# Vacuum suction cup for 32 inch quartz crucibles

**Who needs it and why**
Silicon crystal growers hoist large fused-quartz crucibles, empty and charged. Jaws and slings chip the brittle wall. They need a vacuum suction cup that lifts a crucible by its mouth. Quantity: 40 a year. Mid-priced; reliability comes first.

**What it must fit**
- Crucible: 809 ± 5 mm outside, 776 mm bore, rim up to 1 mm out of flat; 500 kg with its charge.
- Hoist rod: M24 × 3 with a lock nut; needs 36 mm of full thread.
- Lifting station: supplies pump, valves, tank, alarm and hoses. Two KF25 connections (ISO 2861) facing the rear, one to draw and one to vent, at least 20 mm clear bore.
- Gauge: upright M14 × 1.5 stem, at least 12 mm long, sealing on its end face.

**Targets**
- Working vacuum is -60 kPa. At the -54 kPa alarm, grip is still twice the rated load.
- No yielding at 1.5 times the rated load, nor at full vacuum if the station's relief valve fails.
- Finds its seat from 8 mm off centre and makes its first seal under its own weight.
- At most 350 mm high and 45 kg, without rod, gauge and hoses.
- Guided by two gloved hands on opposite sides.
- The gauge connection takes a 150 N knock.
- The sealing face can be changed on site with hand tools, and the cup used again within the hour.

**Environment**
- Clean room, 15 to 80 °C.
- No metal may touch the quartz.
- No paint, grease, zinc or open dirt traps above the charge.

**Our shop**
We build vacuum and handling equipment, with general machining, sheet-metal and welding shops. Outside suppliers offer castings, forgings, metal forming, mouldings, printing, finishing and catalogue hardware.

**Design reasoning**

**Where to put the vacuum**

The rated load is 500 kg, or 4.9 kN, so at the alarm level I need 9.8 kN of grip. The smallest intrusion would be a suction channel on the rim alone. The whole rim face, 809 over 776 mm, is only 41,000 mm², and at 54 kPa that holds 2.2 kN. It can't work. Closing the whole mouth gives 0.473 m² × 54 kPa = 25.5 kN, 5.2 times the load. So the cup is a lid, and lid and crucible become one chamber.

The lid must also survive a full bar. A flat steel plate on a 388 mm radius, held to 145 MPa, needs about 11.3 mm. At 850 mm across that is 51 kg before anything is fitted, over the 45 kg limit. A 20 mm aluminium plate would pass at about 30 kg, but I don't want a soft metal that scratches and sheds above an open charge. That is a judgement on cleanliness, not on strength.

A thin stainless shell carries the pressure better. A hemisphere of 750 mm diameter rises 375 mm and breaks the height limit by itself. A shallow spherical cap is lower, but it meets its rim at a slant and pushes it outward. An ellipsoid close to 2:1 arrives upright. I take 304, 4 mm thick, 750 mm across, rising 191 mm on a 10 mm skirt. Its crown radius is 375²/191 = 736 mm. The usual design rule for external pressure, 0.0625 E (t/R)², allows 3.6 bar against the 1 bar that can occur.

At 40 a year the dome is spun over a mandrel; a pair of press dies would not pay. The centre hole that the tailstock needs later takes the boss.

**The ring that the quartz pushes on**

The rim pushes up about 23 mm outside the dome's wall, so it tries to twist the flange. At full vacuum, 47 kN over 2,344 mm of wall is 20 N/mm, or 0.46 kN·mm per mm. On a 398 mm radius, with about 41 mm of full-depth width left beside the groove, rebate and a screw hole, 14 mm of thickness gives about 135 MPa. At 10 mm it would be about 265 MPa, beyond the 215 MPa yield. The flange is therefore 14 mm thick, 850 mm outside and 742 mm inside. It is cut from plate and turned. Welding will pull it, so the seal face, groove and tapped holes are finished after welding and stress relief.

**Sealing before there is any vacuum**

The cup weighs about 380 N, and that must close a rim with 1 mm of wave. A plain 8 mm rubber ring would need a mean squeeze of 0.5 mm. At 1.5 MPa stiffness that is 41,000 × 1.5 × 0.06, nearly 4 kN. So the seal gets a thin lip, 2.5 mm thick and 22 mm long, hanging 3.8 mm at 10 degrees. It gives 3.6 mm on a centred 809 mm rim and 1.8 mm where the smallest rim has slid fully to one side. I estimate 15 to 110 N to flatten it, still to be tested. The lip points outward, so the atmosphere gets behind it and presses it on the quartz. Laid flat, it and the sheet behind it make 8 mm, the same as the solid inner part.

The ring is 40 Shore A silicone, vacuum cast in a turned mould, which suits 40 a year. Bonding it on would cost a long cure at every change. Instead a rib, 3.8 mm wide in a 3 mm groove, holds the inner edge and seals the back, and a screwed ring clamps the outer edge. The seal's bore is 752.2 mm, flush with the rib. At 745 mm the seal would reach 3.6 mm further in and only lie against the flange there, an open dirt trap above the charge. Sixteen M5 button-head screws stand outside the sealing line and tighten on steel spacers 8 mm long, so the screw force doesn't crush the rubber.

**Keeping steel off the quartz**

The clamp ring is what the crucible touches when it comes in askew, so it is acetal, routed from sheet. Its bore is 820 mm, opening at 45 degrees to 835 mm. That catches a nominal crucible 13 mm off centre and the largest 10.5 mm off.

Acetal grows more than steel. From 20 to 80 °C the difference is about 93 × 10⁻⁶ × 417.5 × 60 = 2.3 mm on the radius. Round holes would bind, so the holes are radial slots with 2.5 mm of travel, which also keep the ring centred. The price is clearance: the screw heads lie 2.75 mm behind the bore when cool and only about 0.4 mm at 80 °C.

**Hanging 500 kg from a 4 mm shell**

A 40 mm boss welded straight into the crown would bend it locally. The formula for a concentrated load on a sphere gives roughly 270 MPa at rated load with the cup's own weight, 5.3 kN in all, which is over yield. A 160 mm backing plate under the crown, 11 mm thick at the centre and 6.6 mm at the edge, spreads the pull. The boss goes in from below, and its 50 mm collar bears under the plate, so the load doesn't hang on welds. At 1.5 times load, with the cup's own weight added, the collar's bearing pressure is 7,730 N / 688 mm² = 11 MPa. The M24 thread is blind, so it can't leak.

The lap between plate and dome is sealed all round from the chamber. It vents outward through a gap in the boss's outer weld until the leak test is done, and the gap is closed before pickling.

**Ports, gauge and handles**

Both ports are 28 × 2 mm tube, sawn and mitred into elbows, with a turned KF25 flange. The bore is 24 mm throughout. The tighter port has 38 mm between flange and dome for its clamp.

The gauge gets its own opening, 155 mm from the nearer port and so away from the pumping draught. A 10 × 2 mm tube runs forward, round a U and up to a hexagonal socket; the bends keep dust from the gauge. A PTFE washer lies in the socket's seat.

The handles are 12 mm rod, with 108 mm between the legs and about 60 mm under the bar for a glove.

**Order of assembly**

1. Weld the dome into the flange's rebate, then the backing plate and boss from below.
2. Make up the elbows and the siphon on the bench; weld them into the dome, then the handles onto it.
3. Stress relieve, finish the flange, leak test the seams, close the vent, pickle and passivate.
4. Push the spacers into the seal and its rib into the groove; screw on the clamp ring; drop in the gauge washer.
5. Leak test and proof load on a steel dummy crucible.

Screws, spacers and gauge washer are bought.

**Check against the brief**

- Grip at the alarm: met, 5.2 times rated load against 2.
- 1.5 times load: to be tested; I estimate 164 MPa at the crown against 215 cold, but 304 yields at about 170 at 80 °C, which is too close for an estimate. The crown's stress has to be worked out in detail before release, and the backing plate widened if the margin stays this thin.
- Full vacuum: to be tested; buckling allows 3.6 bar, and I estimate 145 MPa at the rim seam against the same 170.
- Seating: the cone reaches 10.5 mm at worst against 8; sliding in under its own weight is to be tested.
- First seal on a 1 mm wave: to be tested; lip travel at worst is 1.8 mm when cool and about 1.2 mm at 80 °C, where the grown clamp ring lets the crucible sit further to one side.
- Height and mass: met, 312 mm against 350 and about 39 kg against 45.
- Hoist thread: met, 42 mm full against 36. Port bore: met, 24 mm against 20. Both ports face the rear.
- Gauge stem: met; it needs 10.5 to 11.5 mm of the 12.
- Gauge knock: met at the socket, 150 N × 77 mm / 85 mm³ = 135 MPa, under the yield at 80 °C. A push higher up, on the gauge's case, has a longer lever and can bend the tube. That stays open: the socket needs a stay to the dome, which isn't in the model yet.
- Gloved hands: met, with two opposite handles.
- No metal on quartz: met when cool; to be tested at 80 °C, where only 0.4 mm is left for the clamp ring's play and its give under a side push. That give has to be calculated before release.
- Temperature: the slots take the growth; the acetal is locally near its strength at 80 °C by my estimate, so its stress must be worked out with creep, and the ring thickened there if it fails; a hot test is needed too.
- Cleanliness: no piece has paint, grease or zinc. Dirt traps: met for the welded shell, which is passivated and has the backing plate's lap closed. Met by shape at the seal's inner edge too: the rib stands right at that edge and is squeezed (3.8 - 3) / 2 = 0.4 mm by each wall of the groove, so no open gap is left. The 5 mm of flange inside it is bare and flat, and can be wiped. The rib's hold in the groove is still to be tried.
- Seal change within the hour: to be tested; it means sixteen screws.
- Price: not costed.

One more open point: the clamp ring is slim plastic, so the bead on the seal's back is squeezed 15 percent at the screws and only about half that between them. At 80 °C the grown ring no longer backs it at all. The rib is the main seal, and a leak test at 80 °C must show that it holds alone; otherwise the rib must be made wider, so that its groove squeezes it harder.

design.py (build123d, millimetres) builds the pieces and their assembly, and ends with product, the parts list, where each made piece names the folder of its shop programs. Its other words: joins: how the copies of a body hold; order: each copy with the way it comes from, and how far; stands: false if it is held, hung or bolted down; mounted: what a wall, door or bench holds; part_of: the larger machine; carries: the load of its use; yearly: how many are made in a year; spec: the ratings, loads, sizes and flows of such a product.

FILE: design.py
"""Vacuum suction cup that lifts a 32 inch quartz crucible by its mouth."""
from math import cos, hypot, radians, sin, sqrt, tan

from build123d import *


# Rim
RIM_D = 850
EDGE = 0.5  # broken edges on flange and boss
FLANGE_T = 14
REBATE_DEPTH, REBATE_PLAY = 3, 1.6  # takes the dome as spun, for welding
GROOVE_D, GROOVE_W, GROOVE_DEPTH = 756, 3, 5  # grips the seal's rib
SCREW_CIRCLE, SCREW_COUNT = 835, 16
SCREW_D, SCREW_PITCH, SCREW_LENGTH = 5, 0.8, 20  # ISO 7380 M5x20, whose low head lies under the ring's cone
HEAD_D, HEAD_H, HEAD_RIM, HEAD_FLAT, HEAD_R = 9.5, 2.75, 0.4, 3.8, 5
KEY_AF, KEY_DEPTH = 3, 1.65
SPACER_D, SPACER_BORE, SPACER_L = 7, 5.3, 8  # through seal and clamp ring: the screws tighten on steel

SEAL_EDGE_T = 5.5
SEAL_BORE, SEAL_T = 752.2, 8  # flush with the rib, so that no gap traps dirt above the charge; as thick with its lip laid flat
LIP_D, LIP_L, LIP_ANGLE = 768, 22, 10  # hangs 3.8 to find a wavy rim; points outward, so the air presses it on
SEAL_R = 0.5  # at the lip's root
RIB_W, RIB_H, RIB_LEAD = 3.8, 3.5, 1  # squeezed 21% in its groove: centres the seal, holds its inner edge and seals its back
BEAD_D, BEAD_W, BEAD_H, BEAD_FLANK = 823, 1.5, 1, 60
SEAL_HOLE = 6.6  # keeps its spacer while the seal is fitted

# Clamp ring: solid plastic, so that no steel meets the quartz
CLAMP_EDGE_T = 7.5  # bevelled inward below this
CLAMP_BORE, CLAMP_T = 820, 12  # clears the largest crucible; keeps the lip off the floor
CONE = 7.5  # 45 degree lead-in, which catches a crucible 13 off centre and covers the screw heads when warm
CLAMP_HOLE, COUNTERBORE_D = 7.2, 10  # the counterbores open into the bore
HOLE_RUN = 2.4  # the holes are radial slots, so that the warm ring grows freely and stays centred

# Dome: a 2:1 ellipsoidal head on a short skirt
DOME_D, DOME_RISE, SKIRT = 750, 191, 10
WALL = 4
PLATE_D, PLATE_T = 160, 11  # spreads the hoist's pull under the crown; thinner toward its edge
WELD_PLAY = 0.3  # round what is welded into a hole

# Lifting boss
BOSS_D, BOSS_H = 40, 82
HOIST_THREAD, HOIST_PITCH = 24, 3  # ISO 261 M24
HOIST_THREAD_DEPTH, HOIST_HOLE_DEPTH = 50, 57  # 42 of full thread and the tap's lead; blind, so that it cannot leak
DRILL_POINT = 6.3
COLLAR_D, COLLAR_H = 50, 8  # bears under the backing plate, so that the load doesn't hang on welds

# Handles, on the rod's centre line
ROD_D, HANDLE_SPAN, HANDLE_H, HANDLE_R, HANDLE_Y = 12, 120, 70, 12, 198

# Elbow ports: one draws, one vents
PORTS = [(-198, 0), (150, -130)]
TUBE_D, TUBE_WALL = 28, 2
PORT_H, PORT_REACH = 238, 75  # arm's axis above the flange; riser's axis to the sealing face
RISER_L = 84  # ends inside the dome, with room for the weld
KF_D, KF_RIM, KF_TAPER, KF_RECESS_D, KF_RECESS_DEPTH = 40, 3, 15, 26.2, 2.5  # ISO 2861 KF25
KF_L, KF_EDGE = 13, 0.2  # the hub keeps its butt weld clear of the taper; broken edges

# Gauge siphon, on the tube's centre line
SIPHON_AT = (-139, -143)
SIPHON_D, SIPHON_WALL = 10, 2
SIPHON_R, LOOP_R, SIPHON_RISE = 15, 20, 16
LOOP_H, LOOP_TILT = 185, 10  # above the flange; the loop stands clear of the dome
LOOP_LEG = 15  # the bender's clamp needs this straight between bends
SIPHON_STUB = 15  # straight through the dome

# Gauge socket
SOCKET_AF, SOCKET_H, CORNER_ANGLE = 19, 21, 30
GAUGE_THREAD, GAUGE_PITCH = 14, 1.5  # ISO 261 M14x1.5, sealing on its end face
GAUGE_THREAD_DEPTH, SEAT_DEPTH, SEAT_D = 8.5, 12.5, 12.5  # no deeper than the gauge's short stem reaches
RELIEF_D, RELIEF_W = 14.5, 3  # the full thread runs out here, so the stem can go 1 past the washer's top
SOCKET_GRIP, PASSAGE_D = 4, 5.5
WASHER_D, WASHER_T = 12, 2  # drops through the thread


def crown(r, under=0):
    """Height of the head above its skirt at radius r, so far under the outside face."""
    return (DOME_RISE - under) * sqrt(1 - (r / (DOME_D / 2 - under)) ** 2)


DOME_BORE = DOME_D - 2 * WALL
TUBE_BORE = TUBE_D - 2 * TUBE_WALL
HOIST_CORE = HOIST_THREAD - HOIST_PITCH
BOSS_HOLE = BOSS_D + WELD_PLAY
BOSS_L = PLATE_T + WALL + BOSS_H
LIP_TIP, LIP_DROP = LIP_D / 2 + LIP_L * cos(radians(LIP_ANGLE)), LIP_L * sin(radians(LIP_ANGLE))
ARM_L = PORT_REACH - KF_L
KF_ROOT = KF_RIM + (KF_D - TUBE_D) / 2 * tan(radians(KF_TAPER))
PLATE_SAG = crown(0, WALL) - crown(PLATE_D / 2, WALL)
PLATE_R = (PLATE_D**2 / 4 + PLATE_SAG**2) / (2 * PLATE_SAG)
FOOT_RISE = crown(hypot(HANDLE_SPAN / 2, HANDLE_Y))
FOOT_NORMAL = Vector(HANDLE_SPAN / 2, HANDLE_Y, FOOT_RISE * (DOME_D / 2 / DOME_RISE) ** 2)
FLANGE_Z = CLAMP_T + SEAL_EDGE_T
DECK_Z = FLANGE_Z + FLANGE_T
DOME_Z = DECK_Z - REBATE_DEPTH
SKIRT_Z = DOME_Z + SKIRT
PLATE_Z = SKIRT_Z + crown(0, WALL) - PLATE_T
PORT_Z = DECK_Z + PORT_H
LOOP_Z = DECK_Z + LOOP_H
LOOP_WAY = Vector(0, -cos(radians(LOOP_TILT)), sin(radians(LOOP_TILT)))
SETBACK_IN, SETBACK_OUT = (SIPHON_R * tan(radians(90 + tilt) / 2) for tilt in (-LOOP_TILT, LOOP_TILT))
SIPHON_FOOT = Vector(0, 0, -SETBACK_IN - SIPHON_STUB)
SIPHON_CORNER = Vector(2 * LOOP_R, 0, 0) + LOOP_WAY * (SETBACK_IN - SETBACK_OUT)
SIPHON_TOP = SIPHON_CORNER + (0, 0, SETBACK_OUT + SIPHON_RISE)
SOCKET_AT = SIPHON_TOP + (*SIPHON_AT, LOOP_Z - SOCKET_GRIP)
SCREW_Z = FLANGE_Z - SPACER_L
COUNTERBORE_RUN = (SCREW_CIRCLE - CLAMP_BORE) / 2
SCREWS = [(p.position.X, p.position.Y) for p in PolarLocations(SCREW_CIRCLE / 2, SCREW_COUNT)]
OPENINGS = [*[(at, TUBE_D + WELD_PLAY) for at in PORTS], (SIPHON_AT, SIPHON_D + WELD_PLAY)]

STANDING = (Align.CENTER, Align.CENTER, Align.MIN)
HANGING = (Align.CENTER, Align.CENTER, Align.MAX)


def make_dome():
    with BuildPart() as dome:
        with BuildSketch(Plane.XZ):
            with Locations((0, SKIRT)):
                Ellipse(DOME_D / 2, DOME_RISE)
                Ellipse(DOME_BORE / 2, DOME_RISE - WALL, mode=Mode.SUBTRACT)
                Rectangle(DOME_D, DOME_D, align=Align.MIN, mode=Mode.INTERSECT)
            with Locations((DOME_BORE / 2, 0)):
                Rectangle(WALL, SKIRT, align=Align.MIN)
        revolve(axis=Axis.Z)
        Hole(BOSS_HOLE / 2)
        for at, d in OPENINGS:
            with Locations(at):
                Hole(d / 2)
    return dome.part


def make_backing_plate():
    """Flat below, and curved to the crown above."""
    with BuildPart() as plate:
        with BuildSketch(Plane.XZ):
            Rectangle(PLATE_D / 2, PLATE_D, align=Align.MIN)
            with Locations((0, PLATE_T - PLATE_R)):
                Circle(PLATE_R, mode=Mode.INTERSECT)
        revolve(axis=Axis.Z)
        Hole(BOSS_HOLE / 2)
    return plate.part


def make_rim_flange():
    with BuildPart() as flange:
        Cylinder(RIM_D / 2, FLANGE_T, align=STANDING)
        with BuildSketch():
            Circle((GROOVE_D + GROOVE_W) / 2)
            Circle((GROOVE_D - GROOVE_W) / 2, mode=Mode.SUBTRACT)
        extrude(amount=GROOVE_DEPTH, mode=Mode.SUBTRACT)
        under, _, deck = flange.edges().filter_by(GeomType.CIRCLE).group_by(Axis.Z)
        chamfer([*under.sort_by(SortBy.RADIUS)[:2], *deck], EDGE)
        with Locations((0, 0, FLANGE_T)):
            CounterBoreHole(DOME_BORE / 2, (DOME_D + REBATE_PLAY) / 2, REBATE_DEPTH)
        with Locations(SCREWS):
            Hole(SCREW_D / 2)
    return flange.part


def make_seal_ring():
    """As cast, with rib, bead and lip free. The origin is the middle of its back."""
    with BuildPart() as seal:
        with BuildSketch(Plane.XZ) as section:
            with Locations((SEAL_BORE / 2, 0)):
                Rectangle((RIM_D - SEAL_BORE) / 2, SEAL_EDGE_T, align=(Align.MIN, Align.MAX))
                Rectangle((LIP_D - SEAL_BORE) / 2, SEAL_T, align=(Align.MIN, Align.MAX))
            Polygon((LIP_D / 2, -SEAL_T), (LIP_TIP, -SEAL_T - LIP_DROP), (LIP_TIP, -SEAL_EDGE_T - LIP_DROP),
                    (LIP_D / 2, -SEAL_EDGE_T), align=None)
            fillet(section.vertices().sort_by_distance((LIP_D / 2, -SEAL_EDGE_T))[0], SEAL_R)
            with Locations((GROOVE_D / 2, 0)):
                Rectangle(RIB_W, RIB_H, align=(Align.CENTER, Align.MIN))
            chamfer(section.vertices().group_by(Axis.Y)[-1], RIB_LEAD)
            with Locations((BEAD_D / 2, 0)):
                Trapezoid(BEAD_W, BEAD_H, BEAD_FLANK, align=(Align.CENTER, Align.MIN))
        revolve(axis=Axis.Z)
        with Locations(SCREWS):
            Hole(SEAL_HOLE / 2)
    return seal.part


def make_clamp_ring():
    with BuildPart() as ring:
        Cylinder(RIM_D / 2, CLAMP_T, align=STANDING)
        chamfer(ring.edges().sort_by(Axis.Z)[0], CLAMP_T - CLAMP_EDGE_T)
        with Locations(Rot(180, 0, 0)):
            CounterSinkHole(CLAMP_BORE / 2, CLAMP_BORE / 2 + CONE, counter_sink_angle=90)
        for width, run, depth in ((COUNTERBORE_D, COUNTERBORE_RUN, SCREW_Z), (CLAMP_HOLE, HOLE_RUN, CLAMP_T)):
            with BuildSketch():
                with PolarLocations((SCREW_CIRCLE - run) / 2, SCREW_COUNT):
                    SlotCenterToCenter(run, width)
            extrude(amount=depth, mode=Mode.SUBTRACT)
    return ring.part


def make_lifting_boss():
    """The origin is the collar's shoulder."""
    with BuildPart() as boss:
        Cylinder(BOSS_D / 2, BOSS_L, align=STANDING)
        Cylinder(COLLAR_D / 2, COLLAR_H, align=HANGING)
        rims = boss.edges().filter_by(GeomType.CIRCLE).sort_by(Axis.Z)
        chamfer([rims[0], rims[-1]], EDGE)
        with Locations((0, 0, BOSS_L)):
            Hole(HOIST_THREAD / 2, HOIST_THREAD_DEPTH)
            Hole(HOIST_CORE / 2, HOIST_HOLE_DEPTH)
        with Locations((0, 0, BOSS_L - HOIST_HOLE_DEPTH)):
            Cone(0, HOIST_CORE / 2, DRILL_POINT, align=HANGING, mode=Mode.SUBTRACT)
    return boss.part


def make_handle():
    """The origin lies between the feet, which are cut to the dome's slope."""
    half = HANDLE_SPAN / 2
    with BuildPart() as handle:
        with BuildLine(Plane.XZ) as path:
            FilletPolyline((half, -ROD_D), (half, HANDLE_H), (0, HANDLE_H), radius=HANDLE_R)
        with BuildSketch(Plane((half, 0, -ROD_D))):
            Circle(ROD_D / 2)
        sweep(path=path.wire())
        split(bisect_by=Plane((half, 0, 0), z_dir=FOOT_NORMAL))
        mirror(about=Plane.YZ)
    return handle.part


def mitred_tube(length):
    """The origin is the middle of the 45 degree mitre; the tube hangs from it."""
    with BuildPart() as tube:
        with BuildSketch(Plane.XY.offset(-length)):
            Circle(TUBE_D / 2)
            Circle(TUBE_BORE / 2, mode=Mode.SUBTRACT)
        extrude(amount=length + TUBE_D)
        split(bisect_by=Plane((0, 0, 0), z_dir=(0, 1, 1)), keep=Keep.BOTTOM)
    return tube.part


def make_port_riser():
    return mitred_tube(RISER_L)


def make_port_arm():
    return mitred_tube(ARM_L)


def make_port_flange():
    """The origin is the middle of the sealing face."""
    with BuildPart() as flange:
        with BuildSketch(Plane.XZ):
            Polygon((0, 0), (0, -KF_L), (TUBE_D / 2, -KF_L), (TUBE_D / 2, -KF_ROOT), (KF_D / 2, -KF_RIM), (KF_D / 2, 0), align=None)
        revolve(axis=Axis.Z)
        CounterBoreHole(TUBE_BORE / 2, KF_RECESS_D / 2, KF_RECESS_DEPTH)
        chamfer(flange.faces().sort_by(Axis.Z)[-1].edges(), KF_EDGE)
    return flange.part


def make_gauge_siphon():
    """The origin is the corner of the first bend, over the opening in the dome."""
    start, across = LOOP_WAY * (SETBACK_IN + LOOP_LEG), Vector(LOOP_R, 0, 0)
    with BuildPart() as siphon:
        with BuildLine() as path:
            FilletPolyline(SIPHON_FOOT, (0, 0, 0), start, radius=SIPHON_R)
            ThreePointArc(start, start + across + LOOP_WAY * LOOP_R, start + across * 2)
            FilletPolyline(start + across * 2, SIPHON_CORNER, SIPHON_TOP, radius=SIPHON_R)
        with BuildSketch(Plane(SIPHON_FOOT)):
            Circle(SIPHON_D / 2)
            Circle(SIPHON_D / 2 - SIPHON_WALL, mode=Mode.SUBTRACT)
        sweep(path=path.wire())
    return siphon.part


def make_gauge_socket():
    with BuildPart() as socket:
        with BuildSketch():
            RegularPolygon(SOCKET_AF / 2, 6, major_radius=False)
        extrude(amount=SOCKET_H)
        Cone(SOCKET_AF / 2 + SOCKET_H / tan(radians(CORNER_ANGLE)), SOCKET_AF / 2, SOCKET_H, align=STANDING, mode=Mode.INTERSECT)
        Hole((SIPHON_D + WELD_PLAY) / 2, SOCKET_GRIP)
        Hole(PASSAGE_D / 2)
        with Locations((0, 0, SOCKET_H)):
            Hole(GAUGE_THREAD / 2, GAUGE_THREAD_DEPTH)
            Hole(SEAT_D / 2, SEAT_DEPTH)
        with Locations((0, 0, SOCKET_H - GAUGE_THREAD_DEPTH)):
            Cylinder(RELIEF_D / 2, RELIEF_W, align=HANGING, mode=Mode.SUBTRACT)
    return socket.part


def make_gauge_washer():
    with BuildPart() as washer:
        Cylinder(WASHER_D / 2, WASHER_T, align=STANDING)
        Hole(PASSAGE_D / 2)
    return washer.part


def make_spacer():
    with BuildPart() as spacer:
        Cylinder(SPACER_D / 2, SPACER_L, align=STANDING)
        Hole(SPACER_BORE / 2)
    return spacer.part


def make_rim_screw():
    rim, flat = (HEAD_D / 2, HEAD_RIM), (HEAD_FLAT / 2, HEAD_H)
    with BuildPart() as screw:
        Cylinder(SCREW_D / 2, SCREW_LENGTH, align=HANGING)
        chamfer(screw.edges().sort_by(Axis.Z)[0], 0.75 * SCREW_PITCH)
        with BuildSketch(Plane.XZ):
            with BuildLine():
                Polyline(flat, (0, HEAD_H), (0, 0), (HEAD_D / 2, 0), rim)
                RadiusArc(flat, rim, HEAD_R)
            make_face()
        revolve(axis=Axis.Z)
        with BuildSketch(Plane.XY.offset(HEAD_H)):
            RegularPolygon(KEY_AF / 2, 6, major_radius=False)
        extrude(amount=-KEY_DEPTH, mode=Mode.SUBTRACT)
    return screw.part


if __name__ == "__main__":
    handle, spacer, screw = make_handle(), make_spacer(), make_rim_screw()
    riser, arm, port_flange = make_port_riser(), make_port_arm(), make_port_flange()
    assembly = Compound(children=[
        Location((0, 0, FLANGE_Z)) * make_rim_flange(),  # Rim flange-1
        Location((0, 0, DOME_Z)) * make_dome(),  # Dome-1
        Location((0, 0, PLATE_Z)) * make_backing_plate(),  # Backing plate-1
        Location((0, 0, PLATE_Z)) * make_lifting_boss(),  # Lifting boss-1
        Location((0, HANDLE_Y, SKIRT_Z + FOOT_RISE)) * handle,  # Handle-1
        Location((0, -HANDLE_Y, SKIRT_Z + FOOT_RISE), (0, 0, 180)) * handle,  # Handle-2
        *[Location((x, y, PORT_Z)) * riser for x, y in PORTS],  # Port riser
        *[Location((x, y, PORT_Z), (90, 0, 180)) * arm for x, y in PORTS],  # Port arm
        *[Location((x, y + PORT_REACH, PORT_Z), (-90, 0, 0)) * port_flange for x, y in PORTS],  # Port flange
        Location((*SIPHON_AT, LOOP_Z)) * make_gauge_siphon(),  # Gauge siphon-1
        Location(SOCKET_AT, (0, 0, 90)) * make_gauge_socket(),  # Gauge socket-1
        Location(SOCKET_AT + (0, 0, SOCKET_H - SEAT_DEPTH)) * make_gauge_washer(),  # Gauge washer-1
        Location((0, 0, FLANGE_Z)) * make_seal_ring(),  # Seal ring-1
        *[Location((x, y, SCREW_Z)) * spacer for x, y in SCREWS],  # Spacer
        Location((0, 0, 0)) * make_clamp_ring(),  # Clamp ring-1
        *[Location((x, y, SCREW_Z), (180, 0, 0)) * screw for x, y in SCREWS],  # Rim screw
    ])

STAINLESS, ACETAL = "stainless steel 304", "acetal (POM)"
RATED_N = 4900  # 500 kg: a crucible with its charge
WELDED = ["Rim flange", "Dome", "Backing plate", "Lifting boss", "Handle", "Port riser", "Port arm", "Port flange",
          "Gauge siphon", "Gauge socket"]
ABOVE, BELOW, BEHIND = [0, 0, 1], [0, 0, -1], [0, 1, 0]
DRAW, VENT = [([x, y, PORT_Z - RISER_L + TUBE_WALL], [x, y + ARM_L, PORT_Z]) for x, y in PORTS]  # inner and outer mouths
GAUGE = (SIPHON_FOOT + (*SIPHON_AT, LOOP_Z + SIPHON_WALL), SOCKET_AT + (0, 0, SOCKET_H - GAUGE_PITCH))

product = {
    "name": "Quartz crucible vacuum suction cup",
    "yearly": 40,
    "pieces": {
        **{name: {"folder": name.lower().replace(" ", "_"), "material": STAINLESS, "finish": "stainless steel"} for name in WELDED},
        "Seal ring": {"folder": "seal_ring", "material": "silicone", "finish": "#c8b41e rubber"},  # 40 Shore A
        "Clamp ring": {"folder": "clamp_ring", "material": ACETAL, "finish": "#2f6b38 plastic"},
        "Gauge washer": {"bought": f"gauge sealing washer {WASHER_D} x {PASSAGE_D} x {WASHER_T}", "material": "PTFE", "finish": "white plastic"},
        "Spacer": {"bought": f"plain spacer {SPACER_D} x {SPACER_BORE} x {SPACER_L}", "material": STAINLESS, "finish": "stainless steel"},
        "Rim screw": {"bought": f"ISO7380 M{SCREW_D}x{SCREW_LENGTH}", "material": STAINLESS, "finish": "stainless steel"},
    },
    "joins": [  # TIG under argon, in jigs, tight all round at the chamber's wall; the weld beads are left out
        ["Dome-1", "Rim flange-1", "weld"],  # fused 2 deep from inside, and a 4 fillet outside that closes the rebate
        ["Backing plate-1", "Dome-1", "weld"],  # 4 fillet all round, which shuts the lap off from the chamber
        ["Backing plate-1", "Lifting boss-1", "weld"],  # 6 fillet all round the collar
        ["Lifting boss-1", "Dome-1", "weld"],  # 4 fillet; a gap in it vents the lap until the leak test, and is closed before pickling
        *[[f"Handle-{n}", "Dome-1", "weld"] for n in (1, 2)],
        *[[f"Port riser-{n}", "Dome-1", "weld"] for n in (1, 2)],
        *[[f"Port arm-{n}", f"Port riser-{n}", "weld"] for n in (1, 2)],
        *[[f"Port flange-{n}", f"Port arm-{n}", "weld"] for n in (1, 2)],
        ["Gauge siphon-1", "Dome-1", "weld"],
        ["Gauge socket-1", "Gauge siphon-1", "weld"],
        ["Gauge washer-1", "Gauge socket-1", "rests"],  # lies in its seat, where the gauge clamps it
    ],
    "order": [
        {"put": ["Rim flange-1"]},
        {"put": ["Dome-1"], "from": ABOVE, "travel": 30},
        {"put": ["Backing plate-1"], "from": BELOW, "travel": 230},
        {"put": ["Lifting boss-1"], "from": BELOW, "travel": 310},
        *[step for n in (1, 2) for step in (
            {"group": f"elbow {n}", "steps": [
                {"put": [f"Port arm-{n}"]},
                {"put": [f"Port flange-{n}"], "from": BEHIND, "travel": 30},
                {"put": [f"Port riser-{n}"], "from": BELOW, "travel": 50}]},
            {"put": [f"@elbow {n}"], "from": ABOVE, "travel": 140})],
        {"group": "siphon", "steps": [
            {"put": ["Gauge siphon-1"]},
            {"put": ["Gauge socket-1"], "from": ABOVE, "travel": 20}]},
        {"put": ["@siphon"], "from": ABOVE, "travel": 140},
        {"put": ["Handle-1", "Handle-2"], "from": ABOVE, "travel": 140},
        {"group": "seal", "steps": [
            {"put": ["Seal ring-1"]},
            {"put": [f"Spacer-{n + 1}" for n in range(SCREW_COUNT)], "from": BELOW, "travel": 30}]},
        {"put": ["@seal"], "from": BELOW, "travel": 30},
        {"put": ["Clamp ring-1"], "from": BELOW, "travel": 30},
        {"put": [f"Rim screw-{n + 1}" for n in range(SCREW_COUNT)], "from": BELOW, "travel": 30},
        {"put": ["Gauge washer-1"], "from": ABOVE, "travel": 70},
    ],
    "carries": [{"on": ["Rim flange-1"], "newtons": RATED_N}],
    "stands": False,
    "mounted": ["Lifting boss-1"],  # hangs on the hoist's rod, whose lock nut bears on the top face
    "part_of": "crucible hoist",  # which has the pump, tank, valves, gauge, hoses and KF rings
    "spec": {
        "size": [RIM_D, RIM_D, round(PLATE_Z + BOSS_L)],
        "grams": 39000,
        "mates": [
            *[[f"Port flange-{n}", "KF25 flange", [x, y + PORT_REACH, PORT_Z], BEHIND] for n, (x, y) in enumerate(PORTS, 1)],
            ["Lifting boss-1", "M24"],
            ["Gauge socket-1", "M14x1.5"],
            ["Seal ring-1", "32 inch crucible rim"],
        ],
        "vacuum": ["Dome-1", "Rim flange-1", "Seal ring-1", "Backing plate-1", "Lifting boss-1", "Gauge siphon-1", "Gauge socket-1",
                   "Gauge washer-1", *[f"Port {part}-{n}" for part in ("riser", "arm", "flange") for n in (1, 2)]],
        "mbar": 400,
        "meets": ["air"],
        "range_c": [15, 80],
        "loads": [{"in": "Dome-1", "bar": -1}],  # if the hoist's relief valve fails; it works at -0.6
        "flows": [
            {"of": "air", "bar": -0.6, "in": DRAW[0], "out": DRAW[1], "bore": 22},
            {"of": "air", "bar": -0.6, "in": VENT[1], "out": VENT[0], "bore": 22},
            {"of": "air", "bar": -0.6, "in": GAUGE[1], "out": GAUGE[0], "bore": 4},
        ],
    },
}
